Small electronics shops pot sensors, lamp drivers and power supplies by hand. They weigh resin and hardener into cups, and lose work to bubbles, wrong ratios and resin that sets in the cup. They need a three-axis dispenser for two-part potting resin that meters, mixes and pours along a taught path. Both liquids must be freed of air in the machine. The head must be flushed without being taken apart, and either of two emergency stops must cut all drive power.

Buyers order from a catalogue and install it themselves, in a heated room with drips and solvent about. It arrives through an ordinary doorway. The maker is a sheet-metal and machining shop with two fitters; no tool for a single part may cost over 3,000 dollars.

| Need | Target or limit |
|---|---|
| Yearly volume | 150 |
| Pouring area; vertical stroke | 500 x 420 mm; 100 mm |
| Speed across; vertical | 500 mm/s; 100 mm/s |
| Pouring height over work surface | 20 to 100 mm |
| Load on work surface; added at nozzle | 10 kg; 2 kg |
| Repeatability | ±0.2 mm |
| Mixing ratio by volume | 1:1 to 10:1, set without changing parts |
| Output at 5 Pa s | 1 to 12 g/s |
| Each liquid held | 15 litres |
| Installed width, depth, height | 1,700 x 1,100 x 1,700 mm |
| Doorway | 800 mm |
| Work surface over floor | 850 to 1,050 mm |
| Dry mass | 200 kg |
| Supply | 220 V single phase, 1,200 W; air at 0.5 MPa |
| Catalogue price | 12,000 dollars |

# The design

**Two units, because of the door**

The doorway settles the first question. One frame with the liquids beside the work would be about 1,500 mm wide and 900 deep, and neither side passes 800. Liquids above the work would save floor, but 30 litres would then hang over the operator and the height limit. I split the machine: a metering cabinet 700 mm square on castors and levelling feet, and a gantry, 734 mm over its columns, on a stainless stand. One sleeved hose bundle and one plugged cable join them.

The stand is 770 mm high. Rubber feet, base, table and carrier plate bring the work surface to 952 mm.

**Getting thick resin to a moving nozzle**

A piston pair fixes the ratio by its bores, so 1:1 to 10:1 would need changed parts. I use two gear pumps of 6 cc a turn, each on its own servo, and set the ratio by their speeds. At 150 rpm a pump gives 15 cc/s.

Pressure sizes the line. At 12 g/s and 10:1 the resin side passes about 10.9 cc/s, taking 1 g/cc. Through 3 m of 10 mm bore that costs 128 x 5 x 3 x 10.9e-6 / (π x 0.01⁴) = 0.67 MPa, or 6.7 bar. A 6 mm bore would cost 7.7 times as much, 51 bar, so the long hoses are 10 mm. Only the hardener's last tail at the head steps down to 6. With cock, valve and mixer I estimate 24 bar at 15 g/s, still to be tested. Pumps and mixing tube are therefore bought for 30 bar, and a switch on each pump stops both at 27, before a relief valve opens and spoils the ratio.

At 30 bar a pump needs 6e-6 x 3e6 / 2π = 2.9 N m before friction. A 1.27 N m servo through 10:1 gives about 12. The pumps stand some 200 mm below the tank outlets, so they are flooded, in a welded stainless tray.

A motor-driven mixer would add weight and a seal to clean. I take a throw-away static tube of 18 elements and accept its pressure drop. Resin and hardener stay apart down to the mouth of that tube. Above it, two 6 mm rods work in an anodised aluminium block. Each rod moves down 10 mm to open and draws liquid back as it shuts. At 30 bar a rod sees 28.3 mm² x 3 MPa = 85 N; its 20 mm air cylinder, with an 8 mm rod through it, gives 132 N. Solvent and purge air enter below the shut-off seals, so a flush leaves both liquids in place. It runs through the hardener's outlet channel and the mixing tube; the resin's own short channel isn't flushed, but holds only resin, which doesn't set alone.

The tanks are rolled 304, 250 mm in diameter, with spun bottoms. Shell and bottom hold about 19 litres, so a 15-litre fill leaves some 90 mm for foam under vacuum. The resin tank has a paddle. At 60 rpm it needs roughly 120 x 5 x 1² x 0.14³ = 1.6 W, or 0.3 N m, from a 3 N m gearmotor; the reserve is for settled filler.

**Moving the work and the nozzle**

A bridge that travels over a fixed table would drive columns, beam and head, some 20 kg, and would want a drive on each side. A moving table with its carrier plate and full load is about 16 kg. So the table runs front to back, and the head runs sideways on a fixed beam.

A 5 mm screw would need 6,000 rpm for 500 mm/s. A 15 mm toothed belt on a 20-tooth, 3 mm pulley moves 60 mm a turn, so 500 rpm is enough. The pitch radius is 9.55 mm, and a 1.2 N m stepper pulls 125 N at peak. At the 60 N I rate it for, the table gains 60 / 16 = 3.8 m/s² and reaches full speed in 33 mm. The carriage with loaded head, about 9 kg, does better. Belts are set to 125 N a strand. A bridge with a second bearing holds the outer end of each belt motor's shaft.

Price decides for steppers without encoders. At 60 N the rotor lags by about 0.1 mm, half of the ±0.2 mm, with belt stretch still to be added, and a lost step goes unseen until the next homing.

Both axes ride on two 15 mm profile rails, 56 mm apart. A loaded head of 5 kg hangs 120 mm in front of the X rails, and the 4 kg that carries it about 60 mm: (49 N x 0.12 m + 39 N x 0.06 m) / 0.056 m = 147 N a rail, shared by two carriages.

The vertical stroke is short and must hold a weight, so there the 5 mm ball screw suits. It turns at 1,200 rpm for 100 mm/s. The head weighs 49 N against 200 N rated. A ball screw can run back when a stop cuts the current, so this motor has a power-off brake.

If the carriage runs into its buffers at full speed, 1.1 J is taken in about 2 mm, a peak near 1,000 N by estimate. Half goes to each column. With its foot counted as a hinge, 500 N x 0.34 m = 170 N m reaches the beam's corner. The two M6 screws there, 17.5 mm from the edge, see 4.9 kN each. I treat that as the frame's critical joint. An M6 of class 8.8 is tightened to about 9 kN, above that load; whether this keeps the joint shut, and whether the column's 6063 threads bear it, must be worked out before release.

**Making 150 a year**

Moulds and press tools are out. Cabinet parts are mostly laser-cut steel, folded, welded and coated. Extrusion dies should fit the 3,000-dollar tool limit, though none is quoted yet, and beam and Y bed share one section: 1.24 m a machine, 187 m a year. Their rail seats and a shoulder for the master rail are milled afterwards. Column, front profile and beam cover have sections of their own. Saddles, most Z parts and the valve's body are milled 6061; small rods and rings are turned stainless.

**Wires, hoses and putting it together**

The hose bundle hangs in a U behind the console, which takes up the X travel. Z leads run through a cable carrier above the beam. Each stop button lies in both channels of one safety relay, which drops the pump drives, the gantry drives and the valves. A screwed guard behind the upper doors covers the console's 220 V parts, and a boot covers the terminals of the inlet below.

The stand is welded first. The gantry base is built up with the Y axis and electronics inside; then come the table, its carrier plate and the columns, the beam, squared to the table with a dial gauge, and the Z unit and valve. In the cabinet, pumps and air parts go in before tanks, wired plate and doors. For service the mixing tube comes off with one nut, and strainers unscrew below the tank valves. The Y belt's jack screws are reached only with the base covers off.

**Against the brief**

- Volume: not shown. It needs no moulds or press tools, but the two fitters' hours for three machines a week have to be added up.
- Area and strokes: met, 500 x 420 x 100 mm.
- Speeds: to be tested; they are reached if the motors hold their rated force at speed.
- Pouring height: met, 10 to 110 mm over the carrier plate. Its 8 mm come off the 18 to 118 mm over the bare table; up to 17 mm would do.
- Loads: met, 10 kg and 2 kg. The table is only 150 x 190 mm. With work on one half only, a 500 mm tray has its load 125 mm off centre, past the table's edge at 95, and would tip off the bare table. So a carrier plate as large as the pouring area, 8 mm aluminium of 4.5 kg, is held to the table by four M5 screws. All 10 kg at its corner lift one carriage with 98 N x (0.25 / 0.056 + 0.21 / 0.076) / 2 = 354 N, less 40 N of weight. That is about 80 N for each of the carriage's four M3 screws and at most 314 N for a rail screw, where an M3 is tightened to over 1,000; the carriage itself is rated in kilonewtons. The M5 screws of plate and table see under 250 N each.
- Repeatability: to be tested.
- Ratio: set by pump speeds alone, without changing parts; its accuracy is to be tested.
- Output: 12 g/s met by displacement, pressure to be tested. At 1 g/s and 10:1 the hardener pump turns at only 0.9 rpm, where leakage may spoil the ratio; to be tested. If it does, a 3 cc hardener pump at 120 rpm still gives the 6 cc/s of 1:1. Resin thicker than 5 Pa s must run slower.
- Liquid held: met, about 19 litres brim-full.
- Installed size: met, about 1,530 wide, 900 deep and 1,500 high with the head raised. The carrier plate at the back of its stroke brings the depth near 1,000.
- Doorway: met, 740 mm over the screw heads of the wider unit.
- Work height: met, 952 mm.
- Mass: met by estimate, 179.5 kg against 200.
- Supply: met. A pump at full pressure and flow does only 45 W of work, so the servo nameplates never add up. With both 24 V supplies and the vacuum pump, 2 x 45 + 350 + 120 + 90 = 650 W, which leaves 550 of the 1,200 W for losses. Air at 0.5 MPa moves the valve rods; whether it clears the mixing tube is to be tested.
- Flushing, degassing and stops: provided; to be tested.
- Drips and solvent: open. Cabinet and gantry base have open vents; they need a check against splashes, and against vapour once the buyer names the solvent.
- Installation by the buyer: open. The gantry is lifted on to its stand, and its own mass and lifting points aren't settled.
- Price: not costed; parts and hours must be priced first. Open-loop steppers, the shared extrusion and the static mixer serve it.

design.py (build123d, millimetres) builds the pieces and their assembly, and ends with product, the parts list, where each made piece names the folder of its shop programs. Part 1 of 6:

FILE: design.py
"""Split two-part potting machine: a metering cabinet, and a three-axis gantry on a stainless stand."""

import math
from collections import defaultdict
from functools import cache

from build123d import *


UP, DOWN, LEFT, RIGHT, FRONT, BACK = (0, 0, 1), (0, 0, -1), (-1, 0, 0), (1, 0, 0), (0, -1, 0), (0, 1, 0)
HANG, STAND_ON = (Align.CENTER, Align.CENTER, Align.MAX), (Align.CENTER, Align.CENTER, Align.MIN)
CUT = Mode.SUBTRACT


def grid(xs, ys, zs):
    """All points of a hole pattern; each coordinate is a number or several."""
    xs, ys, zs = [v if isinstance(v, (tuple, list, range)) else (v,) for v in (xs, ys, zs)]
    return [(x, y, z) for x in xs for y in ys for z in zs]


def both(v, about=0):
    return (about - v, about + v)


def circle_of(radius, count, z, start=0):
    return [(radius * math.cos(a := math.radians(start + 360 * k / count)), radius * math.sin(a), z) for k in range(count)]


# ---- Stock and threads
GA18, GA16, GA14, GA12, GA11, GA10 = 1.21, 1.52, 1.9, 2.66, 3.04, 3.42  # sheet gauges
PLATE5, PLATE8, PLATE10 = 4.76, 7.94, 9.53
G18, G14, G38, G12, G3 = 9.728, 13.157, 16.662, 20.955, 87.884  # ISO 228 and ISO 7 pipe threads, major diameters
PITCH = {3: 0.5, 4: 0.7, 5: 0.8, 6: 1, 8: 1.25, 12: 1, 16: 2, G18: 0.907, G14: 1.337, G38: 1.337, G12: 1.814, G3: 2.309}
CLEAR = {3: 3.4, 4: 4.5, 5: 5.5, 6: 6.6}
COUNTERBORE = {3: 6.2, 4: 8, 5: 9.5, 6: 11}
PRESS, SLIP = -0.02, 0.02  # reamed dowel holes, on the diameter
DOWEL_SLOT, DOWEL_LEAD = (5.5, 4 + SLIP), 0.3  # for the second dowel of the Y bed and of each column
CLINCH_HOLE, STANDOFF_HOLE = {4: 5.4, 6: 8.7}, 7.1  # for clinch nuts, and M4 clinch standoffs

# ---- Stand; origin on the floor under the middle of its front
STAND_X, STAND_W, STAND_H = 388, 640, 770
LEG, LEG_WALL, LEG_R, PLUG_H, WELD_VENT = 31.75, 1.5, 2, 3, 4
SHELF_Z, SHELF_RIM = (80, 542), 28
LEG_L = STAND_H - GA18 - LEG - PLUG_H
PENDANT_AT, PENDANT = (-148, 250), (82, 130, 30)

# ---- Belt module, used for X and Y; x along it, z from the web's rear face towards the rails
BED_W, BED_WALL, BED_FRONT_WALL, BED_WEB, BED_LIP, BED_REAR = 98, 4, 3, 6, 41, 59
RIB_W, RIB_TOP, SEAT_STOCK, SHOULDER = 16, 13, 0.5, (3, 2.5)  # the master rail lies against a milled shoulder
BED_PORTS = grid(0, both(40.5), (-5, -37))
REAR_LIP_W, REAR_LIP_T, REAR_SCREW_Y = 10, 6, 40
BEAM_L, X_TRAVEL, X_NOW = 664, 500, -249
BED_L, Y_TRAVEL, Y_NOW = 580, 420, 63
RAIL_Y, RAIL_W, RAIL_H, RAIL_PITCH, RAIL_END, RAIL_SEAT = 28, 15, 10, 40, 8, 5.5  # size 15 miniature profile rail
BLOCK_L, BLOCK_W, BLOCK_H, BLOCK_X = 42.1, 32, 16, 38
BLOCK_HOLES = (10, 12.5)
SADDLE_Z = RIB_TOP + BLOCK_H
BUFFER_D, BUFFER_H, BUFFER_PIN, BUFFER_HEAD = 16, 8, 5.9, (10, 1.5)  # 3 beyond each end of the travel
NEMA, NEMA_HOLES, NEMA_PILOT, NEMA_FLANGE, NEMA_SHAFT, NEMA_SHAFT_L = 56.4, 47.14, 38.1, 5, 8, 21  # NEMA 23
AXIS_MOTOR_L, AXIS_SHAFT_L, Z_MOTOR_L, BRAKE_L = 56, 35, 45, 21
BELT_PITCH, BELT_W, BELT_Z, PULLEY_TEETH, PULLEY_IN = 3, 15, 19.5, 20, 32  # HTD 3M
BELT_BACK, BELT_LAND, BELT_TOOTH = 0.8, 0.38, 1.1
PITCH_R = PULLEY_TEETH * BELT_PITCH / (2 * math.pi)
PULLEY_FACE, PULLEY_FLANGE, PULLEY_HUB = 16, 22.5, 7
WHEEL_L = PULLEY_FACE + 2
PULLEY_Z = BELT_Z - WHEEL_L / 2 - PULLEY_HUB
FORK_W, FORK_ARM, FORK_GAP, FORK_NOSE, FORK_BACK = 20, 4, WHEEL_L + 1, 7, (13, 25)
AXLE_D, AXLE_HEAD, AXLE_SINK, AXLE_TAP = 5, (8, 1.5), 2, 7
JACK_Y, JACK_SEAT = 5.5, 24
BRIDGE_W, BRIDGE_LEG, BRIDGE_ARM, BRIDGE_SCREW_Y = 20, (20, 31), (23, 30), 5.5
OUTBOARD_BEARING, OUTBOARD_SEAT = (8, 10.6, 16, 5), (15.99, 6)  # 688 in an N7 seat
JAW_L, JAW_H, JAW_BACK, JAW_RIB_Y, JAW_RIB_Z, FLAG_L, FLAG_T = 32, 18, -6.5, 2.5, (-1.5, 7), 14, 2.5
JAW_SCREWS, CLAMP_SCREW_X = grid(both(10), -2.5, 0), 8
SENSOR_PAST, SENSOR_HOLES, SENSOR_EAR, SENSOR_H = 28, 9.7, 2.5, 12
SADDLE_L, SADDLE_W, SADDLE_T, SADDLE_SEAT = 106, 89, 8, 4.6
NOTCH_W, CLAMP_WINDOW, CLAMP_WINDOW_Y, RELIEF_R = 22, (46, 17), 10.5, 6.5
X_NOTCH, Y_NOTCH = 20, 22  # a saddle's end notches clear the fork and the bridge through the buffers' stroke
NECK_L, NECK_Y, FOOT_Y, FOOT_Z, FOOT_TOP = 46, 40, 53, 13, 20
FOOT_SCREW_X, FOOT_SCREW_Y = 15, 47.5
BED_CABLE_D, BED_CABLE_Z, BED_CABLE_X, Y_CABLE_X = 18, -21, -246, -110
COVER_W, COVER_BOW, COVER_T, COVER_PORTS = 78, 5, 2, grid(0, both(14), BED_LIP + 1)

# ---- Gantry base; origin under the middle of its nose
BASE_AT, BASE_W, BASE_D = (STAND_X, -70, 803), BEAM_L, 710
FOOT_H = BASE_AT[2] - STAND_H
INSIDE_W = BASE_W - 2 * PLATE10
SIDE_H = PLATE8 + BED_REAR + BED_LIP
BASE_H = SIDE_H + GA16
SIDE_END = BASE_D - GA16
FASCIA_T, FASCIA_BACK, FASCIA_STEP, NOSE_Z, FASCIA_ANGLE = 3, 14, 47, (60, 71), 35
FASCIA_TOP_Y = (BASE_H - NOSE_Z[1]) / math.tan(math.radians(FASCIA_ANGLE))
LEDGE_Y = (72, 86)
FASCIA_PORTS = grid(0, 19, 7) + grid(0, 7, 65) + grid(0, 61, 102)
FASCIA_OUTLINE = [(FASCIA_BACK, 0), (FASCIA_BACK, FASCIA_STEP), (0, NOSE_Z[0]), (0, NOSE_Z[1]), (FASCIA_TOP_Y, BASE_H)]
FASCIA_SLOPE = Plane((0, 0, NOSE_Z[1]), (1, 0, 0), (0, -math.sin(math.radians(FASCIA_ANGLE)), math.cos(math.radians(FASCIA_ANGLE))))
BUTTON_X, BUTTON_PITCH, BUTTON_UP = 106, 53.5, 38
FASCIA_BUTTONS = grid([BUTTON_X + k * BUTTON_PITCH for k in (0, 1, 3)], BUTTON_UP, 0)
FASCIA_STOP = (BUTTON_X + 2 * BUTTON_PITCH, BUTTON_UP, 0)
SOCKET_Z, ROCKER_X, DSUB_X, USB_X, LED_X = 28, 241, -260, -212, -197
ROCKER_CUT, DSUB_CUT, USB_CUT, DSUB_HOLES = (28.5, 22), (19.5, 11), (15, 8), 12.5  # DE-9 and USB-A panel cut-outs
BASE_PLATE_Y = 24
SIDE_SCREW_Y, REAR_SCREW_X = (60, 230, 400, 570), both(110)
BASE_FEET = grid(both(298), (152, 650), 0)
COVER_IN = BED_W / 2 - 3
COVER_SCREWS = grid(BASE_W / 2 - PLATE10 / 2, (130, 400, 690), SIDE_H)
LEDGE_SCREW = (72, sum(LEDGE_Y) / 2, SIDE_H)
REAR_PANEL_SCREWS = grid(both(BASE_W / 2 - PLATE10 / 2), SIDE_END, (12, 96))
BASE_INLET_X, BASE_FAN_X, INLET_CUT = 270, -200, (27.5, 32)  # IEC 60320 C14
BACK_EARTH_X, BASE_EARTH, BASE_LINK_AT = 232, (250, 630, PLATE8), (-270, 0, 86)
BED_FIXINGS, BED_DOWELS = grid((-270, -45, 180), both(REAR_SCREW_Y), -BED_REAR), grid((-250, 160), REAR_SCREW_Y, -BED_REAR)
STRIP_W, STRIP_TOP, STRIP_ANGLE, STRIP_FOOT = 116, 125, 30, (57, 75)
STRIP_FOOT_SCREWS = grid(both(44), 63.5, BASE_H)
STRIP_SCREW_X = both(51)
WING_Z, CHEEK_X, TABLE_Z = (111.5, 120), (61, 72), 131.5
TABLE, TABLE_GRID, TABLE_R = (150, 190), 25, 10
CARRIER_PLATE, CARRIER_PLATE_SEAT = (Y_TRAVEL, X_TRAVEL), 2.8  # as large as the pouring area, so that uneven work can't tip off the table
CARRIER_PLATE_SCREWS = grid(both(2 * TABLE_GRID), both(3 * TABLE_GRID), 0)  # they go into the table's own grid
TABLE_SCREWS = grid(both(37.5), both(sum(CHEEK_X) / 2), 0)
TABLE_DOWELS = grid(12.5, both(sum(CHEEK_X) / 2), 0)
SUPPLY_AT, SUPPLY, SUPPLY_HOLES = (190, 420, PLATE8), (115, 215, 30), (25, 75)
DRIVER_AT, DRIVER, DRIVER_HOLES = grid(-190, (320, 430, 540), PLATE8), (118, 75, 34), 56
RELAY_AT, RELAY_HOLES = (190, 220, PLATE8), 30
BOARD_AT, BOARD, BOARD_T, BOARD_POST, BOARD_HOLES = (-190, 170, PLATE8), (130, 90), 1.6, 10, (60, 40)
BOARD_PLUGS = {"supply": (44, -37), "pendant": (-42, -38), "usb": (-19, -38), "buttons": (4, -38), "status": (24, -38),
               "step y": (-44, 38), "step x": (-26, 38), "step z": (-8, 38), "home y": (10, 38), "home x": (26, 38), "home z": (42, 38), "brake": (58, 16), "link": (-59, 2)}

# ---- Columns and beam
COLUMN_W, COLUMN_D, COLUMN_H, COLUMN_WALLS, COLUMN_PORT = 35, BED_LIP + BED_REAR, 343, (6, 3.5), 40
COLUMN_Y = BASE_D - COLUMN_D / 2
COLUMN_BOLTS, COLUMN_DOWELS, COLUMN_CABLE = grid(0, both(22), (25, 85)), grid(0, both(22), 55), (0, 0, 55)
SIDE_CABLE_D, COLUMN_CABLE_D = 22, 25
BEAM_Z = COLUMN_H + BED_W / 2
END_POCKET, END_POCKET_Z, END_BOLT_SEAT, END_SCREW_SEAT = (44, 64, 28), -17, 18, 29

# ---- Cable carrier, in the beam's frame
LINK, LINK_H, LINK_W, LINK_TURN, LINK_PIN = 31, 20, 34, 30, 6
CARRIER_X, FIXED_LINKS, UPPER_LINKS = 62, 8, 9
BEND_LINKS = 180 // LINK_TURN - 1
LINK_ANGLES = [LINK_TURN * (k + 1) for k in range(BEND_LINKS)] + [180] * UPPER_LINKS
CARRIER_RISE = sum(LINK * math.sin(math.radians(a)) for a in LINK_ANGLES)
CARRIER_END_L, CARRIER_SCREW = 30, (22, 6)

# ---- Z unit; origin at the foot of the back plate's front face
Z_W, Z_T, Z_H, Z_DROP, Z_DEPTH, Z_TRAVEL, Z_TOP = 98, 10, 220, 97, 52, 100, 295
Z_RAIL_X, Z_RAIL_L, Z_RAIL_MID, Z_BLOCK = 32, 152, 86, 35
SCREW_Y, SCREW_D, SCREW_LEAD, SCREW_SHOULDER = -22, 12, 5, 168
NUT_D, NUT_L, NUT_FLANGE, NUT_FLANGE_T, NUT_FLATS, NUT_PCD = 24, 30, 40, 10, 30, 32
FIXED_BEARING, TAIL_BEARING = (10, 15.1, 26, 8), (8, 12.5, 22, 7)  # 7000 pair and 608
Z_FOOT_T, Z_HOUSING, Z_HOUSING_D, Z_MOTOR_T, RETAINER, RETAINER_HOLES = 10, (166, 184), 48, 8, 38, 14
Z_FOOT_SCREWS, Z_HOUSING_SCREWS = grid(both(20), 0, Z_FOOT_T / 2), grid(both(20), 0, sum(Z_HOUSING) / 2)
Z_MOTOR_PLATE_SCREWS = grid(both(40), Z_T / 2, Z_H)
Z_PIN_X, DOWEL_DEEP, RAIL_PIN_OUT = 32, 8, 3
Z_COVER_FRONT, Z_COVER_SIDE = grid(both(40), -Z_DEPTH, Z_FOOT_T / 2), (Z_W / 2, -40, Z_H + Z_MOTOR_T / 2)
Z_BRACKET_SCREWS = grid(both(32), Z_T, 200)
Z_STOP_Y, Z_COUPLING, Z_BUFFER_D, Z_BUFFERS, RETAINER_NIP = -36, (8, 20, 24, 3), 12, (10, 15), 0.2
Z_STOP_POST, Z_FLAG_OUT, NUT_SINK = 13, 8, 6  # past the top of the travel the buffer touches at 2 and the post at 4, before the slide reaches cover or sensor
SLIDE_H, SLIDE_BOSS, SLIDE_WING, SLIDE_RIB, SLIDE_FRONT = 28, (31, 2, 42), 24, 12, 55
SLIDE_SCREWS = grid(both(Z_RAIL_X), -SLIDE_FRONT, both(7, Z_BLOCK))
VALVE_PLATE, VALVE_PLATE_T, VALVE_PLATE_Z, VALVE_PLATE_CORNER, VALVE_PLATE_SEAT = (105, 181), 8, 19, 9, 3.8
VALVE_PLATE_HOLES = grid(both(45), 0, range(65, 195, 25))
POST_X, POST_W, POST_H, POST_R, BUNDLE_D = -31, 12, 57, 5, 34

# ---- Mixing valve; origin in the middle of its block's underside
VALVE, VALVE_Z, ROD_X, VALVE_STROKE = (70, 36, 92), 49, 17, 10
WINDOW_W, WINDOW_Z, WINDOW_R = 15, (57, 85), 3.5
SEAL, UPPER_SEAL, SEAL_BORE_L, ROD_BORE, BACKING_T = (6, 12, 4), (6, 10, 4), 40, 6.2, 2
PORT_Z, PORT_THREAD, PORT_BORE = 31, 9, 8.8  # Rp1/8 to ISO 7
FLUSH_AT, FLUSH_D = (-6, 11.5, 19), 3
VALVE_SCREWS = grid(both(6.5), 0, 39) + grid(both(29), 0, 8)
VALVE_DOWELS, VALVE_SPARES = grid(both(29), 0, 58), grid(both(29), 0, 17)
OUTLET_SCREWS = grid(both(13), both(12), 0)
GASKET_T, GASKET_SET, LIP_FREE = 1, 0.8, (0.6, 0.2)  # the gasket free and squeezed; how far a free seal's lips stand in and out
OUTLET_D, OUTLET_FLANGE, OUTLET_CHAMFER, OUTLET_SEAT = 52, 12, 3, 6
NOSE, NOSE_PITCH, NOSE_THREAD, SPIGOT, OUTLET_L = 22.225, 1.814, (15, 24), (16, 15.2), 32  # 7/8-14 UNF and the taper of a bell-mouth mixer
NOSE_HOLE, NOSE_HOLE_X, POCKET, CHANNEL, FLUSH_CHANNEL = 5, 3.9, (8.5, 10), (5.2, 5), 4.2
BELL_D, BELL_L, BELL_CONE, MIXER_D, MIXER_BORE, MIXER_L, MIXER_TIP, MIXER_ELEMENTS = 19, 9.5, 6, 11.8, 8, 160, 23, 18
BELL_MOUTH, SLEEVE_TOP = NOSE_THREAD[1] + 0.5, OUTLET_FLANGE + 1.5  # below the outlet's face
SLEEVE_HEAD, SLEEVE_D, SLEEVE_L, SLEEVE_THREAD, SLEEVE_PLAY = (27, 17), 22, 61, 12.5, 0.2
CYLINDER, CYLINDER_H, CYLINDER_HOLES, CYLINDER_PORTS, CYLINDER_ROD_OUT = 32, 50, 11.5, (10, 40), 14
ROD_HEAD, ROD_NECK = 7, (3, 22)
COCK_X, COCK_TOP, COCK_BORE = 67, 30, 6

# ---- Cabinet; origin on the floor under the middle of its front
CABINET_X, CAB_W, CAB_D, CAB_R, CAB_Z, SEAM_Z = -417, 700, 700, 32, 87, 476
DECK_Z, FLOOR_Z = SEAM_Z + GA12, CAB_Z + GA10
SKIRT, SKIRT_GAP = 4, 560  # the shell reaches below the floor, but for its front edge between the feet
REAR_FLANGE = 25
REAR_NUTS = grid(both(CAB_W / 2 - 14), CAB_D, (120, 280, 440))
TUBE, TUBE_WALL = 25.4, 1.6
POST_X_CAB, POST_Y, MID_RAIL_Y = CAB_W / 2 - GA16 - TUBE / 2, (48, 660), 275
CAB_FEET, CASTOR_IN, PAD, CASTOR_HOLES = grid(both(302), (50, CAB_D - 50), 0), 95, (70, 155), 24
CONSOLE_FRONT_Z, CONSOLE_TOP_Z, CONSOLE_D, CONSOLE_ANGLE = 775, 910, 290, 30
CONSOLE_KNEE = (CONSOLE_TOP_Z - CONSOLE_FRONT_Z) / math.tan(math.radians(CONSOLE_ANGLE))
SLOPE = Plane((0, 0, CONSOLE_FRONT_Z), (1, 0, 0), (0, -math.sin(math.radians(CONSOLE_ANGLE)), math.cos(math.radians(CONSOLE_ANGLE))))
SCREEN_AT, SCREEN, SCREEN_CUT = (-202, 133, 0), (208, 150), (192, 138)  # 7-inch panel cut-out
KEYS_AT, KEYS, KEY_PITCH, KEY_SCREWS = (195, 131, 0), (205, 146), 105, (93, 64)
LAMP_AT = (313, 262, CONSOLE_TOP_Z)
UPPER_GAP, LOWER_GAP = (592, 500, 757), (624, 129, 440)  # door openings: width, sill, head
DOOR_SHEET, DOOR_PLAY, DOOR_T, DOOR_PIVOT, PULL_IN, PULL, PULL_CUT = GA14, 3, 20, 10.5, 42, (43, 108), (35, 92)
UPPER_DOOR = ((UPPER_GAP[0] - 3 * DOOR_PLAY) / 2, UPPER_GAP[2] - UPPER_GAP[1] - 2 * DOOR_PLAY)
LOWER_DOOR = (LOWER_GAP[0] - 2 * DOOR_PLAY, LOWER_GAP[2] - LOWER_GAP[1] - 2 * DOOR_PLAY)
UPPER_PIVOT, LOWER_PIVOT = [gap[0] / 2 - DOOR_PLAY - DOOR_PIVOT for gap in (UPPER_GAP, LOWER_GAP)]
DOOR_OPEN = 2 * math.degrees(math.atan((DOOR_PIVOT + DOOR_PLAY) / DOOR_PIVOT))
MAGNET, MAGNET_UP, TAB = (16, 20), 18, (24, 10)  # a tab's width, and its height over its hole
SILL_BACK = DOOR_SHEET + MAGNET[1]
MAGNET_AT = grid(both(20), SILL_BACK, UPPER_GAP[1]) + grid(-260, SILL_BACK, LOWER_GAP[1])
STAY_OPEN, STAY_ARM, STAY_PIN_AT, STAY_W, STAY_SLOT = 100, 100, (50, 38, 144), 14, 5.3  # the lower door's stay
STAY_TAB, STAY_BRACKET = (30, 17), (36, 28, 26)
GUARD, GUARD_NOTCH, GUARD_SCREW_X, GUARD_SCREW_IN = (530, UPPER_DOOR[1]), (64, 26), 240, 12
CAB_FAN_AT, CAB_VENT_AT = (CAB_W / 2, 125, 600), (-CAB_W / 2, 125, 600)
CAB_INLET_AT, SWITCHED_CUT, BULKHEADS = (CAB_W / 2, 330, 395), (27.5, 47), grid(CAB_W / 2, 345, (290, 260))
EXHAUST_AT, CAB_LINK_AT, BULKHEAD_HOLE = (-CAB_W / 2, 240, 290), (326, CONSOLE_D, 520), 16.2
CAB_EARTH, PANEL_EARTH = (CAB_W / 2, 280, 395), (258, -50, 0)
PANEL_AT, PANEL, PANEL_POST, PANEL_HOLES = (0, CONSOLE_D, 642), (560, 194), 12, (268, 85)
SERVO_DRIVE_X, SERVO_DRIVE, DIN_AT, DIN_L, DIN_HOLES = (-225, -165), (45, 160, 135), (60, 20), 390, 186
DUCT_AT, DUCT, DUCT_HOLES = (60, -78), (360, 30, 40), 150
DIN_UNITS = {"Control supply": (-100, 40, 125, 110), "PLC": (-12, 130, 90, 75), "Safety relay": (66, 22.5, 99, 114), "Relay block": (98, 38, 78, 62),
             "Contactor": (141, 45, 77, 85), "Breaker": (184, 36, 82, 70), "Terminals": (220, 32, 48, 42)}  # x, width, height, depth
WIRE_HOLE, BUNDLE_HOLE, WALL_HOLE = (0, 130, 40), (-290, 322, 52), (0, 815, 32)
HOSE_HOLE, VACUUM_HOLES_AT, SOLVENT_HOLE_AT = 24, grid(both(80), 375, 0), (0, 450, 0)

# ---- The conduit's slack: behind the console it runs over a clipped hump, hangs in a U and leaves through a guide
SLACK_R, HUMP_Z, SAG_Z, CLIP_OUT, CLIP_W, CLIP_T = 3 * BUNDLE_D, 770, 605, 23, 20, 2
GUIDE_AT, GUIDE_W, GUIDE_DROP = (BUNDLE_HOLE[0] + 4 * SLACK_R, 326, 870), 68, 30
GUIDE_SCREWS = grid(both(25, GUIDE_AT[0]), CONSOLE_D, GUIDE_AT[2] - 20)
CLIP_SCREWS = [(BUNDLE_HOLE[0] + SLACK_R, CONSOLE_D, HUMP_Z + SLACK_R - CLIP_OUT), (BUNDLE_HOLE[0] + CLIP_OUT, CONSOLE_D, 690)]

# ---- Tanks and pumps, behind and under the console
TANK_X, TANK_Y, TANK_D, TANK_Z, RING_D, RING_PCD = 191, 490, 250, (440, 815), 286, 270
LID_GASKET, LID_GASKET_W, LID_GASKET_EAR, SQUEEZED = 3.2, 8, 15, 0.75
DISH_H, DISH_FLAT, BOSS_D, BOSS_L, BOSS_SPIGOT = 46, 30, 34, 20, 28
LID_Z = TANK_Z[1] + SQUEEZED * LID_GASKET + PLATE5
STIRRER_AT, FILLER_AT, PROBE_AT, GAUGE_AT, VENT_AT = (0, -45, 0), (0, 78, 0), (-100, -5, 0), (-88, -55, 0), (85, -25, 0)
SUCTION_AT, FILLER_BORE, FILLER_H = {"a": (-66, 22, 0), "b": (0, -92, 0)}, 80, 30  # each lid's vacuum port; the G3 filler neck
STIRRER, STIRRER_TOP, STIRRER_HOLES, STIRRER_FLANGE, LANTERN_H = 90, 975, 36.75, 10, 48  # 90 mm gearmotor
STIR_SHAFT, STIR_SHAFT_L, STIR_SEAL, STIR_COUPLING, PADDLE = 12, 370, (12, 22, 7), (12, 30, 30, 4), (140, 60)
STIR_PAD, STIR_HOLE, STIR_GASKET, STIR_SEAL_FREE, STIR_WINDOW = 110, 16, (32, 44, 2), (11, 22.3, 7), (30, 28)
PUMP_Y, PUMP_AXIS, PUMP_GAP, PUMP_BRACKET = 440, 55, 82, (90, 90)
PUMP_MPA, SWITCH_MPA = 3, 2.7  # where the relief valves open, and where the pressure switches stop the pumps
PUMP_HOLES, REDUCER_HOLES, PUMP_PILOT, PUMP_SHAFT, PUMP_SHAFT_L = (33, 18), 18.4, 40, 14, 36
PUMP_FEET, JAW_COUPLING = grid(both(33), both(14), 0), (PUMP_SHAFT, 34, 50, 5)
PUMP, PUMP_FLANGE, REDUCER_L, SERVO, SERVO_L, SERVO_HOLES = (50, 64, 80), 10, 85, 60, 125, 24.75  # 60 mm servo, bolt circle 70
TRAY_AT, TRAY, TRAY_BUSH = (0, 470), (580, 260, 20), (14, 20)
SOLVENT_AT, SOLVENT, SOLVENT_EARS = (0, 618), (150, 310), grid(both(90), 0, 0)
VACUUM_AT, VACUUM, VACUUM_HOLES = (0, 270), (150, 70, 95), (85, 22)
AIR_AT, AIR_PANEL, AIR_FOOT = (180, 105), (210, 220), 72
AIR_FEET, SOLENOID_AT, REGULATOR_AT = grid(both(35), -60, 0), grid(-50, 0, (55, 185)), (68, 0, 160)
SOLENOID_HOLES, REGULATOR_HOLES, SHUTTLE_AT, SHUTTLE_HOLES = 8, grid(both(27), 14, 0), (60, 0, 32), grid(0, both(14), 0)


# ---- Features that the pieces share
def at(points, way=UP, across=None):
    """Places at the points, with their z along way."""
    return [Location(Plane(p, across or (RIGHT if abs(way[0]) < 0.9 else BACK), way)) for p in points]


def shifted(points, x=0, y=0, z=0):
    return [(p[0] + x, p[1] + y, p[2] + z) for p in points]


def block(xs, ys, zs, mode=Mode.ADD):
    with Locations((min(xs), min(ys), min(zs))):
        Box(*(max(v) - min(v) for v in (xs, ys, zs)), align=(Align.MIN,) * 3, mode=mode)


def boss(points, way, d, length):
    with Locations(*at(points, way)):
        Cylinder(d / 2, length, align=STAND_ON)


def hexagon(points, way, flats, length, mode=Mode.ADD, turn=0):
    with BuildSketch(*(Plane(p) for p in at(points, way))) as sketch:
        RegularPolygon(flats / 2, 6, major_radius=False, rotation=turn)
    extrude(sketch.sketch, amount=length, dir=way, mode=mode)


def drill(points, way, d, depth, lead=0):
    """Holes whose mouths lie at the points and look along way; lead is a chamfer of the mouth."""
    with Locations(*at(points, way)):
        Cylinder(d / 2, depth, align=HANG, mode=CUT)
        if lead:
            Cone(d / 2, d / 2 + lead, lead, align=HANG, mode=CUT)


def tap(points, way, size, depth):
    """Blind threads, with the tap drill's run-out below them."""
    drill(points, way, size, depth)
    drill(points, way, size - PITCH[size], depth + 3 * PITCH[size])


def ream(points, way, d, depth, pointed=False):
    """Blind dowel holes, with the drill's run-out below them; pointed: they end in a twist drill's point."""
    core = round(d - 0.2, 1)
    drill(points, way, d, depth, 0.3)
    drill(points, way, core, depth + 1.5)
    if pointed:
        with Locations(*at([Vector(p) - Vector(way) * (depth + 1.5) for p in points], way)):
            Cone(0, core / 2, 0.3 * core, align=HANG, mode=CUT)


def hole_and_slot(points, way, depth):
    """Seats for two dowels: the hole locates, and the slot, which points at it, only keeps the piece from turning."""
    hole, slot = points
    drill([hole], way, DOWEL_SLOT[1], depth, DOWEL_LEAD)
    mouth = Plane(slot, Vector(slot) - Vector(hole), way)
    with BuildSketch(mouth) as flanks:
        SlotOverall(*DOWEL_SLOT)
    extrude(flanks.sketch, amount=-depth, mode=CUT)
    with BuildSketch(mouth.offset(-DOWEL_LEAD)) as lead_in:
        SlotOverall(*DOWEL_SLOT)
    extrude(lead_in.sketch, amount=DOWEL_LEAD, taper=-45, mode=CUT)


def counterbore(points, way, size, thick, seat):
    """Holes for cap screws through thick, with seat left under the head."""
    drill(points, way, CLEAR[size], thick)
    drill(points, way, COUNTERBORE[size], thick - seat)


def window(point, way, size, depth, radius=0.5):
    with BuildSketch(Plane(at([point], way)[0])) as sketch:
        RectangleRounded(*size, radius)
    extrude(sketch.sketch, amount=-depth, mode=CUT)


def vents(point, way, d, depth, pitch=9):
    """Slots that fill a circle."""
    with BuildSketch(Plane(at([point], way)[0])) as sketch:
        for k in both(0)[:1] + tuple(s * n for n in range(1, int(d / 2 / pitch)) for s in (-1, 1)):
            with Locations((0, k * pitch)):
                SlotOverall(round(2 * math.sqrt((d / 2) ** 2 - (k * pitch) ** 2)), 5)
    extrude(sketch.sketch, amount=-depth, mode=CUT)


def turned(*profile, mode=Mode.ADD):
    """A body of revolution about z, from (radius, z) corners."""
    with BuildSketch(Plane.XZ) as sketch:
        Polygon(*profile, align=None)
    revolve(sketch.sketch, Axis.Z, mode=mode)


def folded(plane, path, t, radius=None):
    """The section of a sheet that lies t to the left of the path; radius is inside the bends, one for all or one each."""
    corners = [Vector(*p) for p in path]
    ways = [(b - a).normalized() for a, b in zip(corners, corners[1:])]
    lefts = [Vector(-w.Y, w.X) for w in ways]
    inner = [p + (a + b) * (t / (1 + a.dot(b))) for p, a, b in zip(corners, lefts[:1] + lefts, lefts + lefts[-1:])]
    radii = radius if isinstance(radius, tuple) else (radius or t,) * (len(path) - 2)
    outline = corners + inner[::-1]
    with BuildSketch(plane) as section:
        Polygon(*(outline if ways[0].cross(lefts[0]).Z > 0 else outline[::-1]), align=None)
        for k, r in enumerate(radii, 1):
            hollow, crest = (inner[k], corners[k]) if ways[k - 1].cross(ways[k]).Z > 0 else (corners[k], inner[k])
            fillet(section.vertices().sort_by_distance(hollow)[0], r)
            fillet(section.vertices().sort_by_distance(crest)[0], r + t)
    return section.sketch


def pan(length, width, rim, t, corner=0):
    """A tray with four rims up from z = 0; corner is the notch at each corner."""
    corner = corner or 2 * t
    for plane, span, run in ((Plane.XZ, length, width), (Plane.YZ, width, length)):
        extrude(folded(plane, [(-span / 2, rim), (-span / 2, 0), (span / 2, 0), (span / 2, rim)], t), amount=run / 2 - corner, both=True)


def box_tube(side, wall, length):
    with BuildSketch() as section:
        RectangleRounded(side, side, LEG_R)
        RectangleRounded(side - 2 * wall, side - 2 * wall, LEG_R - wall, mode=CUT)
    extrude(section.sketch, amount=length)


def rail_holes(length):
    count = int((length - 2 * RAIL_END) // RAIL_PITCH) + 1
    return [RAIL_PITCH * (k - (count - 1) / 2) for k in range(count)]


def rail_length(travel):
    return 2 * (RAIL_PITCH * math.ceil((travel / 2 + BLOCK_X + BLOCK_L / 2 + BUFFER_D / 2) / RAIL_PITCH) + RAIL_END)


def pulley_x(length):
    return length / 2 - PULLEY_IN


def rear_screws(length):
    return grid((-(length / 2 - 20), 0, length / 2 - 20), both(REAR_SCREW_Y), -BED_REAR)


def sensor_x(travel):
    return -travel / 2 - SENSOR_PAST


SADDLE_SCREWS = grid([s * BLOCK_X + x for s in (-1, 1) for x in both(BLOCK_HOLES[0])], [s * RAIL_Y + y for s in (-1, 1) for y in both(BLOCK_HOLES[1])], 0)
JACK_SCREWS = grid(0, both(JACK_Y), BELT_Z)
BRIDGE_SCREWS = grid(sum(BRIDGE_LEG) / 2, both(BRIDGE_SCREW_Y), 0)
CLAMP_SCREWS = grid(both(CLAMP_SCREW_X), 0, sum(JAW_RIB_Z) / 2)
NEMA_SCREWS = grid(both(NEMA_HOLES / 2), both(NEMA_HOLES / 2), 0)
CARRIER_FIXED_X = CARRIER_X - (FIXED_LINKS - 1) * LINK
CARRIER_FIXED_SCREWS = grid(CARRIER_FIXED_X - CARRIER_SCREW[0], BED_W / 2, both(CARRIER_SCREW[1], BED_CABLE_Z))
Z_BACK_Y = SADDLE_Z + FOOT_TOP + Z_T  # from the beam's web to the Z unit's origin
VALVE_Y = -VALVE_PLATE_T - VALVE[1] / 2
BED_Y = BASE_D - BED_REAR - Z_BACK_Y - SLIDE_FRONT + VALVE_Y  # the middle of the table's stroke lies under the nozzle
BED_ENDS = both(BED_L / 2 + PLATE8, BED_Y)
STRIP_SCREW_Y, STRIP_END = both(BED_L / 2 + PLATE8 / 2, BED_Y), BED_ENDS[1] + 3
CARRIER_SHELF = Z_DROP + BED_W / 2 + CARRIER_RISE
CARRIER_END_AT = (CARRIER_X - UPPER_LINKS * LINK - X_NOW, Z_BACK_Y - BED_CABLE_Z, CARRIER_SHELF + LINK_H / 2)
CARRIER_END_SCREWS = grid(CARRIER_END_AT[0] - CARRIER_SCREW[0], both(CARRIER_SCREW[1], CARRIER_END_AT[1]), CARRIER_SHELF)
Z_BLOCK_SCREWS = grid([s * Z_RAIL_X + x for s in (-1, 1) for x in both(BLOCK_HOLES[1])], -BLOCK_H, both(BLOCK_HOLES[0], Z_BLOCK))
NUT_Z = Z_BLOCK + SLIDE_H / 2 - NUT_SINK
Z_NUT_SCREWS = shifted(circle_of(NUT_PCD / 2, 4, NUT_Z, 45), y=SCREW_Y)
Z_SADDLE_SCREWS = grid(both(FOOT_SCREW_X), 0, both(FOOT_SCREW_Y, Z_DROP))
Z_DOWELS = grid(0, Z_T, both(FOOT_SCREW_Y, Z_DROP))
Z_FOOT_PINS, Z_HOUSING_PINS = grid(both(Z_PIN_X), 0, Z_FOOT_T / 2), grid(both(Z_PIN_X), 0, sum(Z_HOUSING) / 2)
Z_MOTOR_PLATE_PINS, SLIDE_PINS = grid(both(Z_PIN_X), Z_T / 2, Z_H), grid(both(Z_RAIL_X), -SLIDE_FRONT, Z_BLOCK)
Z_RAIL_PINS = grid(Z_RAIL_X + RAIL_W / 2 + 2, 0, both(60, Z_RAIL_MID))  # the master rail lies against them
CYLINDER_SCREWS = [(s * (ROD_X + k * CYLINDER_HOLES), s * k * CYLINDER_HOLES, VALVE[2]) for s in (-1, 1) for k in (-1, 1)]
TANKS = grid((TANK_X, -TANK_X), TANK_Y, 0)
PUMP_BRACKETS = grid((TANK_X, -TANK_X), PUMP_Y - PLATE5 - PUMP_GAP / 2, FLOOR_Z + GA16 + TRAY_BUSH[1])


def round_each(centres, pattern):
    return [p for c in centres for p in shifted(pattern, *c)]


# ---- Stand
@cache
def make_leg():
    with BuildPart() as leg:
        box_tube(LEG, LEG_WALL, LEG_L)
    return leg.part


@cache
def make_stand_rail():
    with BuildPart() as rail:
        box_tube(LEG, LEG_WALL, STAND_W)
        with BuildSketch(Plane.XZ):  # mitres; the outside of the frame is at +x
            Polygon((LEG / 2, 0), (LEG / 2, STAND_W), (-LEG / 2, STAND_W - LEG), (-LEG / 2, LEG), align=None)
        extrude(amount=LEG, both=True, mode=Mode.INTERSECT)
        drill([(-LEG / 2, 0, STAND_W / 2)], LEFT, WELD_VENT, LEG_WALL)  # lets the gas out in welding
    return rail.part


@cache
def make_stand_top():
    with BuildPart() as top:
        with BuildSketch():
            RectangleRounded(STAND_W - 2 * LEG_R, STAND_W - 2 * LEG_R, LEG_R)
        extrude(amount=GA18)
    return top.part


@cache
def make_shelf():
    with BuildPart() as shelf:
        pan(STAND_W, STAND_W, SHELF_RIM, GA18, LEG)
    return shelf.part


# ---- Belt modules
def bed_section(stock=0):
    """The extruded H section of beam and Y bed; stock stands on the rail seats and on the shoulder."""
    inner = BED_W / 2 - BED_WALL
    with BuildSketch() as section:
        with Locations((0, BED_WEB / 2)):
            Rectangle(BED_W, BED_WEB)
        for s in (-1, 1):
            with Locations((s * (inner + BED_WALL / 2), -BED_REAR / 2)):
                Rectangle(BED_WALL, BED_REAR)
            with Locations((s * (BED_W - BED_FRONT_WALL) / 2, BED_LIP / 2)):
                Rectangle(BED_FRONT_WALL, BED_LIP)
            with Locations((s * RAIL_Y, (RIB_TOP + stock) / 2)):
                Rectangle(RIB_W, RIB_TOP + stock)
            with Locations((s * (inner - REAR_LIP_W / 2), REAR_LIP_T / 2 - BED_REAR)):
                Rectangle(REAR_LIP_W, REAR_LIP_T)
        with Locations((RAIL_Y + (RAIL_W + SHOULDER[0] - stock) / 2, (RIB_TOP + SHOULDER[1]) / 2)):
            Rectangle(SHOULDER[0] + stock, RIB_TOP + SHOULDER[1])
        with Locations(*[p[1:] for p in BED_PORTS]):  # screw ports, at the core size of M5
            Rectangle(9, 10)
            Circle((5 - PITCH[5]) / 2, mode=CUT)
    return section.sketch


def bed(length, travel, now):
    extrude(Plane.YZ * bed_section(), amount=length / 2, both=True)
    for end, way in ((-length / 2, LEFT), (length / 2, RIGHT)):
        drill(shifted(BED_PORTS, end), way, 5, 14)
    tap(grid(rail_holes(rail_length(travel)), both(RAIL_Y), RIB_TOP), UP, 3, 8)
    drill([(pulley_x(length), 0, BED_WEB)], UP, NEMA_PILOT + 0.1, BED_WEB)
    drill(shifted(NEMA_SCREWS, pulley_x(length), z=RIB_TOP), UP, 4, RIB_TOP)
    drill(shifted(BRIDGE_SCREWS, pulley_x(length), z=BED_WEB), UP, 4, BED_WEB)
    drill(shifted(CLAMP_SCREWS, now, BED_W / 2, SADDLE_Z), BACK, COUNTERBORE[3], BED_FRONT_WALL)  # the belt clamp is screwed up through these
    drill(grid(sensor_x(travel), both(SENSOR_HOLES), BED_WEB), UP, 3, BED_WEB)
    drill([(sensor_x(travel), 0, BED_WEB)], UP, 4.5, BED_WEB)


@cache
def make_beam():
    with BuildPart() as beam:
        bed(BEAM_L, X_TRAVEL, X_NOW)
        drill(rear_screws(BEAM_L), DOWN, 4, REAR_LIP_T)
        drill([(BED_CABLE_X, BED_W / 2, BED_CABLE_Z)], BACK, BED_CABLE_D, BED_WALL)
        drill(CARRIER_FIXED_SCREWS, BACK, 4, BED_WALL)
    return beam.part


@cache
def make_y_bed():
    with BuildPart() as y_bed:
        bed(BED_L, Y_TRAVEL, Y_NOW)
        drill(BED_FIXINGS, DOWN, 4, REAR_LIP_T)
        hole_and_slot(BED_DOWELS, DOWN, REAR_LIP_T)
        drill([(Y_CABLE_X, BED_W / 2, BED_CABLE_Z)], BACK, BED_CABLE_D, BED_WALL)
    return y_bed.part


FORK_H = 2 * FORK_ARM + FORK_GAP


@cache
def make_idler_fork():
    with BuildPart() as fork:  # slides on the web; two jack screws draw it back to tension the belt
        block((-FORK_BACK[1], FORK_NOSE), both(FORK_W / 2), (0, FORK_H))
        block((-FORK_BACK[0], FORK_NOSE), both(FORK_W / 2), (FORK_ARM, FORK_H - FORK_ARM), CUT)
        drill([(0, 0, 0)], DOWN, AXLE_HEAD[0] + 0.5, AXLE_SINK)
        drill([(0, 0, AXLE_SINK)], DOWN, AXLE_D + SLIP, FORK_H)
        drill(shifted(JACK_SCREWS, -FORK_BACK[1], z=-BED_WEB), LEFT, 4, FORK_BACK[1] - FORK_BACK[0])
    return fork.part


@cache
def make_pulley_bridge():
    with BuildPart() as bridge:  # carries the motor shaft's outer end, so that two bearings share the belt's pull
        block(BRIDGE_LEG, both(BRIDGE_W / 2), (0, BRIDGE_ARM[1]))
        block((0, BRIDGE_LEG[1]), both(BRIDGE_W / 2), BRIDGE_ARM)
        boss([(0, 0, BRIDGE_ARM[0])], UP, BRIDGE_W, BRIDGE_ARM[1] - BRIDGE_ARM[0])
        drill([(0, 0, BRIDGE_ARM[1])], UP, *OUTBOARD_SEAT, 0.3)
        drill([(0, 0, BRIDGE_ARM[1])], UP, 14, BRIDGE_ARM[1])
        drill(BRIDGE_SCREWS, DOWN, CLEAR[4], BRIDGE_ARM[1])
    return bridge.part


AXLE_TOP, JOURNAL_R = FORK_H - AXLE_SINK - 0.1, AXLE_D / 2 - 0.005  # its screw nips the fork on to the idler's inner rings
AXLE_PROFILE = [(0, AXLE_TOP), (JOURNAL_R - 0.3, AXLE_TOP), (JOURNAL_R, AXLE_TOP - 0.3), (JOURNAL_R, 0), (AXLE_HEAD[0] / 2, 0), (AXLE_HEAD[0] / 2, -AXLE_HEAD[1]), (0, -AXLE_HEAD[1])]


@cache
def make_idler_axle():
    with BuildPart() as axle:
        turned(*AXLE_PROFILE)
        tap([(0, 0, AXLE_TOP)], UP, 3, AXLE_TAP)
    return axle.part


PIN_L = RAIL_H - RAIL_SEAT + BUFFER_H
PIN_PROFILE = [(BUFFER_PIN / 2 - 0.3, 0), (BUFFER_PIN / 2, 0.3), (BUFFER_PIN / 2, PIN_L), (BUFFER_HEAD[0] / 2, PIN_L), (BUFFER_HEAD[0] / 2, PIN_L + BUFFER_HEAD[1])]


@cache
def make_buffer_pin():
    with BuildPart() as pin:  # stands in a rail's last counterbore, which takes the knock off the screw
        turned((CLEAR[3] / 2, 0), *PIN_PROFILE, (CLEAR[3] / 2, PIN_PROFILE[-1][1]))
    return pin.part


JAW_GROOVE_D, JAW_SQUEEZE = 2, 0.2  # the teeth fill the grooves, and the plain jaw presses on the belt's back
JAW_FACE, JAW_LAND = PITCH_R - BELT_LAND - 0.02, PITCH_R + BELT_BACK - JAW_SQUEEZE
JAW_GROOVES = grid([BELT_PITCH * (k - 4.5) for k in range(10)], JAW_FACE - 0.1, -JAW_H)


@cache
def make_toothed_jaw():
    with BuildPart() as jaw:
        block(both(JAW_L / 2), (JAW_BACK, JAW_FACE), (-JAW_H, 0))
        block((-JAW_L / 2 - FLAG_L, 0), both(FLAG_T / 2), (-JAW_H, 0))  # the flag of the home sensor
        fillet(jaw.edges().filter_by(Axis.Z).sort_by_distance((-JAW_L / 2, 0, -JAW_H / 2))[:2], 3.5)
        block(both(JAW_L / 2), (JAW_RIB_Y, JAW_LAND), JAW_RIB_Z)  # the plain jaw is drawn against this rib, which sets the squeeze
        drill(JAW_GROOVES, DOWN, JAW_GROOVE_D, JAW_H + JAW_RIB_Z[0])
        tap(JAW_SCREWS, UP, 3, 9)
        drill(shifted(CLAMP_SCREWS, y=JAW_LAND), BACK, 3, JAW_LAND - JAW_RIB_Y)
    return jaw.part


@cache
def make_plain_jaw():
    with BuildPart() as jaw:
        block(both(JAW_L / 2), (JAW_LAND, JAW_LAND + PLATE5), (-JAW_H, JAW_RIB_Z[1]))
        drill(shifted(CLAMP_SCREWS, y=JAW_LAND), FRONT, CLEAR[3], PLATE5)
    return jaw.part


def saddle_reliefs(notch):
    """Room in a saddle's underside for the belt clamp, and at its ends for the fork and the bridge."""
    window((0, CLAMP_WINDOW_Y, 0), DOWN, CLAMP_WINDOW, SADDLE_T, RELIEF_R)
    for x in both(SADDLE_L / 2):
        window((x, 0, 0), DOWN, (2 * notch, NOTCH_W), SADDLE_T, RELIEF_R)


@cache
def make_x_saddle():
    with BuildPart() as saddle:
        block(both(SADDLE_L / 2), both(SADDLE_W / 2), (0, SADDLE_T))
        for s in (-1, 1):  # necks pass the cover's edges, and feet carry the Z unit
            block(both(NECK_L / 2), (s * NECK_Y, s * SADDLE_W / 2), (SADDLE_T, FOOT_Z))
            block(both(NECK_L / 2), (s * NECK_Y, s * FOOT_Y), (FOOT_Z, FOOT_TOP))
        saddle_reliefs(X_NOTCH)
        counterbore(shifted(SADDLE_SCREWS + JAW_SCREWS, z=SADDLE_T), UP, 3, SADDLE_T, SADDLE_SEAT)
        drill(grid(both(FOOT_SCREW_X), both(FOOT_SCREW_Y), FOOT_TOP), UP, 4, FOOT_TOP - FOOT_Z)
        drill(grid(0, both(FOOT_SCREW_Y), FOOT_TOP), UP, 4 + PRESS, FOOT_TOP - FOOT_Z, 0.3)
    return saddle.part


Y_SADDLE_Z = PLATE8 + BED_REAR + SADDLE_Z
CHEEK_TOP = TABLE_Z - Y_SADDLE_Z


@cache
def make_y_saddle():
    low, high = [z - Y_SADDLE_Z for z in WING_Z]
    with BuildPart() as saddle:
        block(both(SADDLE_L / 2), both(SADDLE_W / 2), (0, low))
        block(both(SADDLE_L / 2), both(CHEEK_X[1]), (low, CHEEK_TOP))
        block(both(SADDLE_L / 2), both(CHEEK_X[0]), (high, CHEEK_TOP), CUT)  # the cover strip passes here
        saddle_reliefs(Y_NOTCH)
        counterbore(shifted(SADDLE_SCREWS + JAW_SCREWS, z=high), UP, 3, high, SADDLE_SEAT)
        tap(shifted(TABLE_SCREWS, z=CHEEK_TOP), UP, 5, 10)
        drill(shifted(TABLE_DOWELS, z=CHEEK_TOP), UP, 4 + PRESS, CHEEK_TOP - low, 0.3)
    return saddle.part


@cache
def make_table():
    with BuildPart() as table:
        with BuildSketch():
            RectangleRounded(*TABLE, TABLE_R)
        extrude(amount=PLATE10)
        fixture = [TABLE_GRID * k for k in range(-3, 4)]
        drill(grid(fixture[1:-1], fixture, PLATE10), UP, 5, PLATE10)  # M5 grid for fixtures
        drill(grid(both(2.5 * TABLE_GRID), 0, PLATE10), UP, 6 + SLIP, PLATE10, 0.3)
        counterbore(shifted(TABLE_SCREWS, z=PLATE10), UP, 5, PLATE10, 4)
        drill(shifted(TABLE_DOWELS, z=PLATE10), UP, 4 + SLIP, PLATE10, 0.3)
    return table.part


@cache
def make_carrier_plate():
    with BuildPart() as carrier:
        with BuildSketch():
            RectangleRounded(*CARRIER_PLATE, TABLE_R)
        extrude(amount=PLATE8)
        drill(grid(range(-200, 201, 100), range(-200, 201, 100), PLATE8), UP, 5, PLATE8)  # M5 holes for trays and fixtures
        counterbore(shifted(CARRIER_PLATE_SCREWS, z=PLATE8), UP, 5, PLATE8, CARRIER_PLATE_SEAT)
    return carrier.part

@cache
def make_bed_end():
    top = STRIP_TOP - GA12 - PLATE8 - BED_REAR
    with BuildPart() as end:
        with BuildSketch():
            with Locations((0, (top - BED_REAR) / 2)):
                Rectangle(2 * COVER_IN - 1, top + BED_REAR)
            with Locations((0, top - 6)):
                Rectangle(STRIP_W - 2, 12)
        extrude(amount=PLATE8)
        drill([(y, z, PLATE8) for _, y, z in BED_PORTS], UP, CLEAR[5], PLATE8)
        drill([(y, z, PLATE8) for _, y, z in JACK_SCREWS], UP, CLEAR[4], PLATE8)
        tap(grid(STRIP_SCREW_X, top, PLATE8 / 2), BACK, 4, 7)
    return end.part


@cache
def make_cover_strip():
    under = STRIP_TOP - GA12
    knee = STRIP_FOOT[1] + (under - BASE_H) / math.tan(math.radians(STRIP_ANGLE))
    with BuildPart() as strip:
        path = [(STRIP_FOOT[0], BASE_H), (STRIP_FOOT[1], BASE_H), (knee, under), (STRIP_END, under)]
        extrude(folded(Plane.YZ, path, GA12), amount=STRIP_W / 2, both=True)
        drill(shifted(STRIP_FOOT_SCREWS, z=GA12) + grid(STRIP_SCREW_X, STRIP_SCREW_Y, STRIP_TOP), UP, CLEAR[4], GA12)
    return strip.part


def bow(drop=0):
    """The three points of the beam cover's bowed face."""
    return (-COVER_W / 2, BED_LIP - drop), (0, BED_LIP + COVER_BOW - drop), (COVER_W / 2, BED_LIP - drop)


def cover_section():
    with BuildSketch() as section:
        with BuildLine():
            ThreePointArc(*bow())
            ThreePointArc(*bow(COVER_T))
            Line(bow()[0], bow(COVER_T)[0])
            Line(bow()[2], bow(COVER_T)[2])
        make_face()
        with Locations(*[p[1:] for p in COVER_PORTS]):
            Circle(3)
    return section.sketch


@cache
def make_beam_cover():
    with BuildPart() as cover:
        extrude(Plane.YZ * cover_section(), amount=BEAM_L / 2, both=True)
        for end, way in ((-BEAM_L / 2, LEFT), (BEAM_L / 2, RIGHT)):
            tap(shifted(COVER_PORTS, end), way, 3, 7)
    return cover.part


@cache
def make_beam_back():
    with BuildPart() as back:
        with BuildSketch():
            RectangleRounded(BEAM_L - 1, BED_W, 2)
        extrude(amount=GA18)
        drill(shifted(rear_screws(BEAM_L), z=BED_REAR + GA18), UP, CLEAR[4], GA18)
    return back.part


COLUMN_PORTS = grid(COLUMN_W / 2, both(COLUMN_PORT), 0)


def end_block(side):
    """Joins beam and column; in the beam's axes, with its inner face on x = 0."""
    outside, way, inward = side * COLUMN_W, (side, 0, 0), (-side, 0, 0)
    middle = (BED_LIP - BED_REAR) / 2
    with BuildSketch(Plane.YZ) as section:
        with BuildLine():
            ThreePointArc(*bow())
            Polyline(bow()[2], (BED_W / 2, BED_LIP), (BED_W / 2, -BED_REAR), (-BED_W / 2, -BED_REAR), (-BED_W / 2, BED_LIP), bow()[0])
        make_face()
    extrude(section.sketch, amount=COLUMN_W, dir=way)
    window((0, 0, END_POCKET_Z), inward, END_POCKET[1::-1], END_POCKET[2], 8)
    counterbore(shifted(BED_PORTS, outside), way, 5, COLUMN_W, END_SCREW_SEAT)
    drill(shifted(COVER_PORTS, outside), way, CLEAR[3], COLUMN_W)
    counterbore([(side * x, BED_W / 2, middle + z) for x, z, _ in COLUMN_PORTS], BACK, 6, BED_W, END_BOLT_SEAT)
    drill([(side * 16, -BED_W / 2, BED_CABLE_Z)], FRONT, BED_CABLE_D, (BED_W - END_POCKET[1]) / 2 + 4)


@cache
def make_left_end_block():
    with BuildPart() as end:
        end_block(-1)
        counterbore(shifted(JACK_SCREWS, -COLUMN_W), LEFT, 4, COLUMN_W, JACK_SEAT)
    return end.part


@cache
def make_right_end_block():
    with BuildPart() as end:
        end_block(1)
    return end.part


def column_section():
    inner, outer = COLUMN_WALLS
    with BuildSketch() as section:
        with Locations((COLUMN_W / 2, 0)):
            RectangleRounded(COLUMN_W, COLUMN_D, 1.5)
        with Locations(((COLUMN_W + inner - outer) / 2, 0)):
            RectangleRounded(COLUMN_W - inner - outer, COLUMN_D - 10, 2, mode=CUT)
        with Locations(*[p[:2] for p in COLUMN_PORTS]):  # screw ports, at the core size of M6
            RectangleRounded(12, 14, 2)
            Circle((6 - PITCH[6]) / 2, mode=CUT)
    return section.sketch


@cache
def make_column():
    with BuildPart() as column:
        extrude(column_section(), amount=COLUMN_H)
        drill(shifted(COLUMN_PORTS, z=COLUMN_H), UP, 6, 15)
        drill(COLUMN_BOLTS, LEFT, CLEAR[6], COLUMN_WALLS[0])
        hole_and_slot(COLUMN_DOWELS, LEFT, COLUMN_WALLS[0])
        drill([COLUMN_CABLE], LEFT, COLUMN_CABLE_D, COLUMN_WALLS[0])
        drill(shifted(COLUMN_BOLTS, COLUMN_W), RIGHT, COUNTERBORE[6], COLUMN_WALLS[1])  # the bolts go in through these
    return column.part


# ---- Gantry base
BED_SCREWS, BED_PINS = [[(-y, BED_Y + x, 0) for x, y, _ in holes] for holes in (BED_FIXINGS, BED_DOWELS)]
SUPPLY_SCREWS = grid(both(SUPPLY_HOLES[0], SUPPLY_AT[0]), both(SUPPLY_HOLES[1], SUPPLY_AT[1]), 0)
DRIVER_SCREWS = round_each(DRIVER_AT, grid(both(DRIVER_HOLES), 0, 0))
RELAY_SCREWS = round_each([RELAY_AT], grid(both(RELAY_HOLES), 0, 0))
BOARD_SCREWS = grid(both(BOARD_HOLES[0]), both(BOARD_HOLES[1]), 0)
BASE_REAR_SCREWS = grid(REAR_SCREW_X, SIDE_END, PLATE8 / 2 + 0.5)


@cache
def make_base_plate():
    with BuildPart() as plate:
        block(both(INSIDE_W / 2), (BASE_PLATE_Y, SIDE_END), (0, PLATE8))
        drill(BED_SCREWS + SUPPLY_SCREWS, DOWN, CLEAR[4], PLATE8)
        drill(BASE_FEET, DOWN, 8, PLATE8)
        drill(shifted(BED_PINS, z=PLATE8), UP, 4 + PRESS, PLATE8, 0.3)
        drill(DRIVER_SCREWS + RELAY_SCREWS, UP, 4, PLATE8)
        drill([BASE_EARTH], UP, 4, PLATE8)
        drill(shifted(BOARD_SCREWS, *BOARD_AT), UP, 3, PLATE8)
        for side, way in ((-1, LEFT), (1, RIGHT)):
            tap(grid(side * INSIDE_W / 2, SIDE_SCREW_Y, PLATE8 / 2), way, 4, 12)
        tap(BASE_REAR_SCREWS, BACK, 3, 8)
    return plate.part


SIDE_SCREWS = FASCIA_PORTS + grid(0, SIDE_SCREW_Y, PLATE8 / 2)
SIDE_SEAT = 5


def side_plate(side):
    """In the base's axes, with its inner face on x = 0."""
    outside, way = side * PLATE10, (side, 0, 0)
    with BuildSketch(Plane.YZ) as outline:
        Polygon(*FASCIA_OUTLINE, (LEDGE_Y[0], BASE_H), (LEDGE_Y[0], SIDE_H), (SIDE_END, SIDE_H), (SIDE_END, -2), (FASCIA_BACK, -2), align=None)
    extrude(outline.sketch, amount=PLATE10, dir=way)
    counterbore(shifted(SIDE_SCREWS, outside), way, 4, PLATE10, SIDE_SEAT)
    drill(shifted(COLUMN_BOLTS, outside, COLUMN_Y), way, 6, PLATE10)
    drill(shifted(COLUMN_DOWELS, outside, COLUMN_Y), way, 4 + PRESS, PLATE10, 0.3)
    drill(shifted([COLUMN_CABLE], outside, COLUMN_Y), way, SIDE_CABLE_D, PLATE10)
    tap([(outside / 2, y, z) for _, y, z in COVER_SCREWS], UP, 3, 8)
    tap([(outside / 2, y, z) for x, y, z in REAR_PANEL_SCREWS if x > 0], BACK, 3, 8)


@cache
def make_left_side():
    with BuildPart() as side:
        side_plate(-1)
    return side.part


@cache
def make_right_side():
    with BuildPart() as side:
        side_plate(1)
    return side.part


def fascia_section():
    with BuildSketch() as section:
        add(folded(Plane.XY, (FASCIA_OUTLINE + [(LEDGE_Y[0], BASE_H)])[::-1], FASCIA_T, 0.5))
        with Locations((sum(LEDGE_Y) / 2 - 4, SIDE_H - 2)):  # the top covers lie on this ledge
            Rectangle(LEDGE_Y[1] - LEDGE_Y[0] + 8, 4)
        with Locations(*[p[1:] for p in FASCIA_PORTS]):  # screw ports, at the core size of M4
            Circle(4.5)
            Circle((4 - PITCH[4]) / 2, mode=CUT)
    return section.sketch


@cache
def make_fascia():
    slope, normal = FASCIA_SLOPE.from_local_coords, tuple(FASCIA_SLOPE.z_dir)
    with BuildPart() as fascia:
        extrude(Plane.YZ * fascia_section(), amount=INSIDE_W / 2, both=True)
        for side, way in ((-1, LEFT), (1, RIGHT)):
            drill(shifted(FASCIA_PORTS, side * INSIDE_W / 2), way, 4, 13)
        drill([slope(p) for p in FASCIA_BUTTONS], normal, 19.5, FASCIA_T)
        drill([slope(FASCIA_STOP)], normal, 22.5, FASCIA_T)
        for x, size in ((ROCKER_X, ROCKER_CUT), (DSUB_X, DSUB_CUT), (USB_X, USB_CUT)):
            window((x, FASCIA_BACK, SOCKET_Z), FRONT, size, FASCIA_T, 2)
        drill(grid(both(DSUB_HOLES, DSUB_X), FASCIA_BACK, SOCKET_Z), FRONT, 3, FASCIA_T)
        drill([(LED_X, FASCIA_BACK, SOCKET_Z)], FRONT, 4.2, FASCIA_T)
        drill(STRIP_FOOT_SCREWS, UP, 4, 14)
        drill(grid(both(LEDGE_SCREW[0]), *LEDGE_SCREW[1:]), UP, 3, 4)
    return fascia.part


@cache
def make_top_cover():
    with BuildPart() as cover:
        block((COVER_IN, BASE_W / 2), (LEDGE_Y[0] + 0.5, SIDE_END), (0, GA16))
        block((0.25, COVER_IN), (LEDGE_Y[0] + 0.5, BED_ENDS[0] - 0.5), (0, GA16))  # the covers meet under the strip, in front of the bed
        drill(shifted(COVER_SCREWS + [LEDGE_SCREW], z=GA16 - SIDE_H), UP, CLEAR[3], GA16)
    return cover.part


BASE_FAN, BASE_FAN_HOLES, CAB_FAN, CAB_FAN_HOLES = (60, 25), 25, (120, 25), 52.5


@cache
def make_base_back():
    with BuildPart() as back:
        block(both(BASE_W / 2), (0, GA16), (-2, BASE_H))
        drill(shifted(REAR_PANEL_SCREWS + BASE_REAR_SCREWS, y=GA16 - SIDE_END), BACK, CLEAR[3], GA16)
        window((BASE_INLET_X, GA16, BASE_H / 2), BACK, INLET_CUT, GA16)
        drill([(BACK_EARTH_X, GA16, BASE_H / 2)], BACK, CLEAR[4], GA16)
        drill(shifted([BASE_LINK_AT], y=GA16), BACK, BULKHEAD_HOLE, GA16)
        block(both(BED_W / 2 + 0.5), (0, GA16), (PLATE8 - 0.5, BASE_H), CUT)  # the Y bed passes here
        for x in (BASE_FAN_X, 150):
            vents((x, GA16, BASE_H / 2), BACK, BASE_FAN[0] - 4, GA16)
        drill(grid(both(BASE_FAN_HOLES, BASE_FAN_X), GA16, both(BASE_FAN_HOLES, BASE_H / 2)), BACK, CLEAR[4], GA16)
    return back.part


@cache
def make_motion_board():
    with BuildPart() as board:
        Box(*BOARD, BOARD_T, align=STAND_ON)
        drill(BOARD_SCREWS, DOWN, 3.2, BOARD_T)
    return board.part


# ---- Z unit
Z_RAIL_SCREWS = grid(both(Z_RAIL_X), 0, [Z_RAIL_MID + z for z in rail_holes(Z_RAIL_L)])
Z_SEAT = 5.6
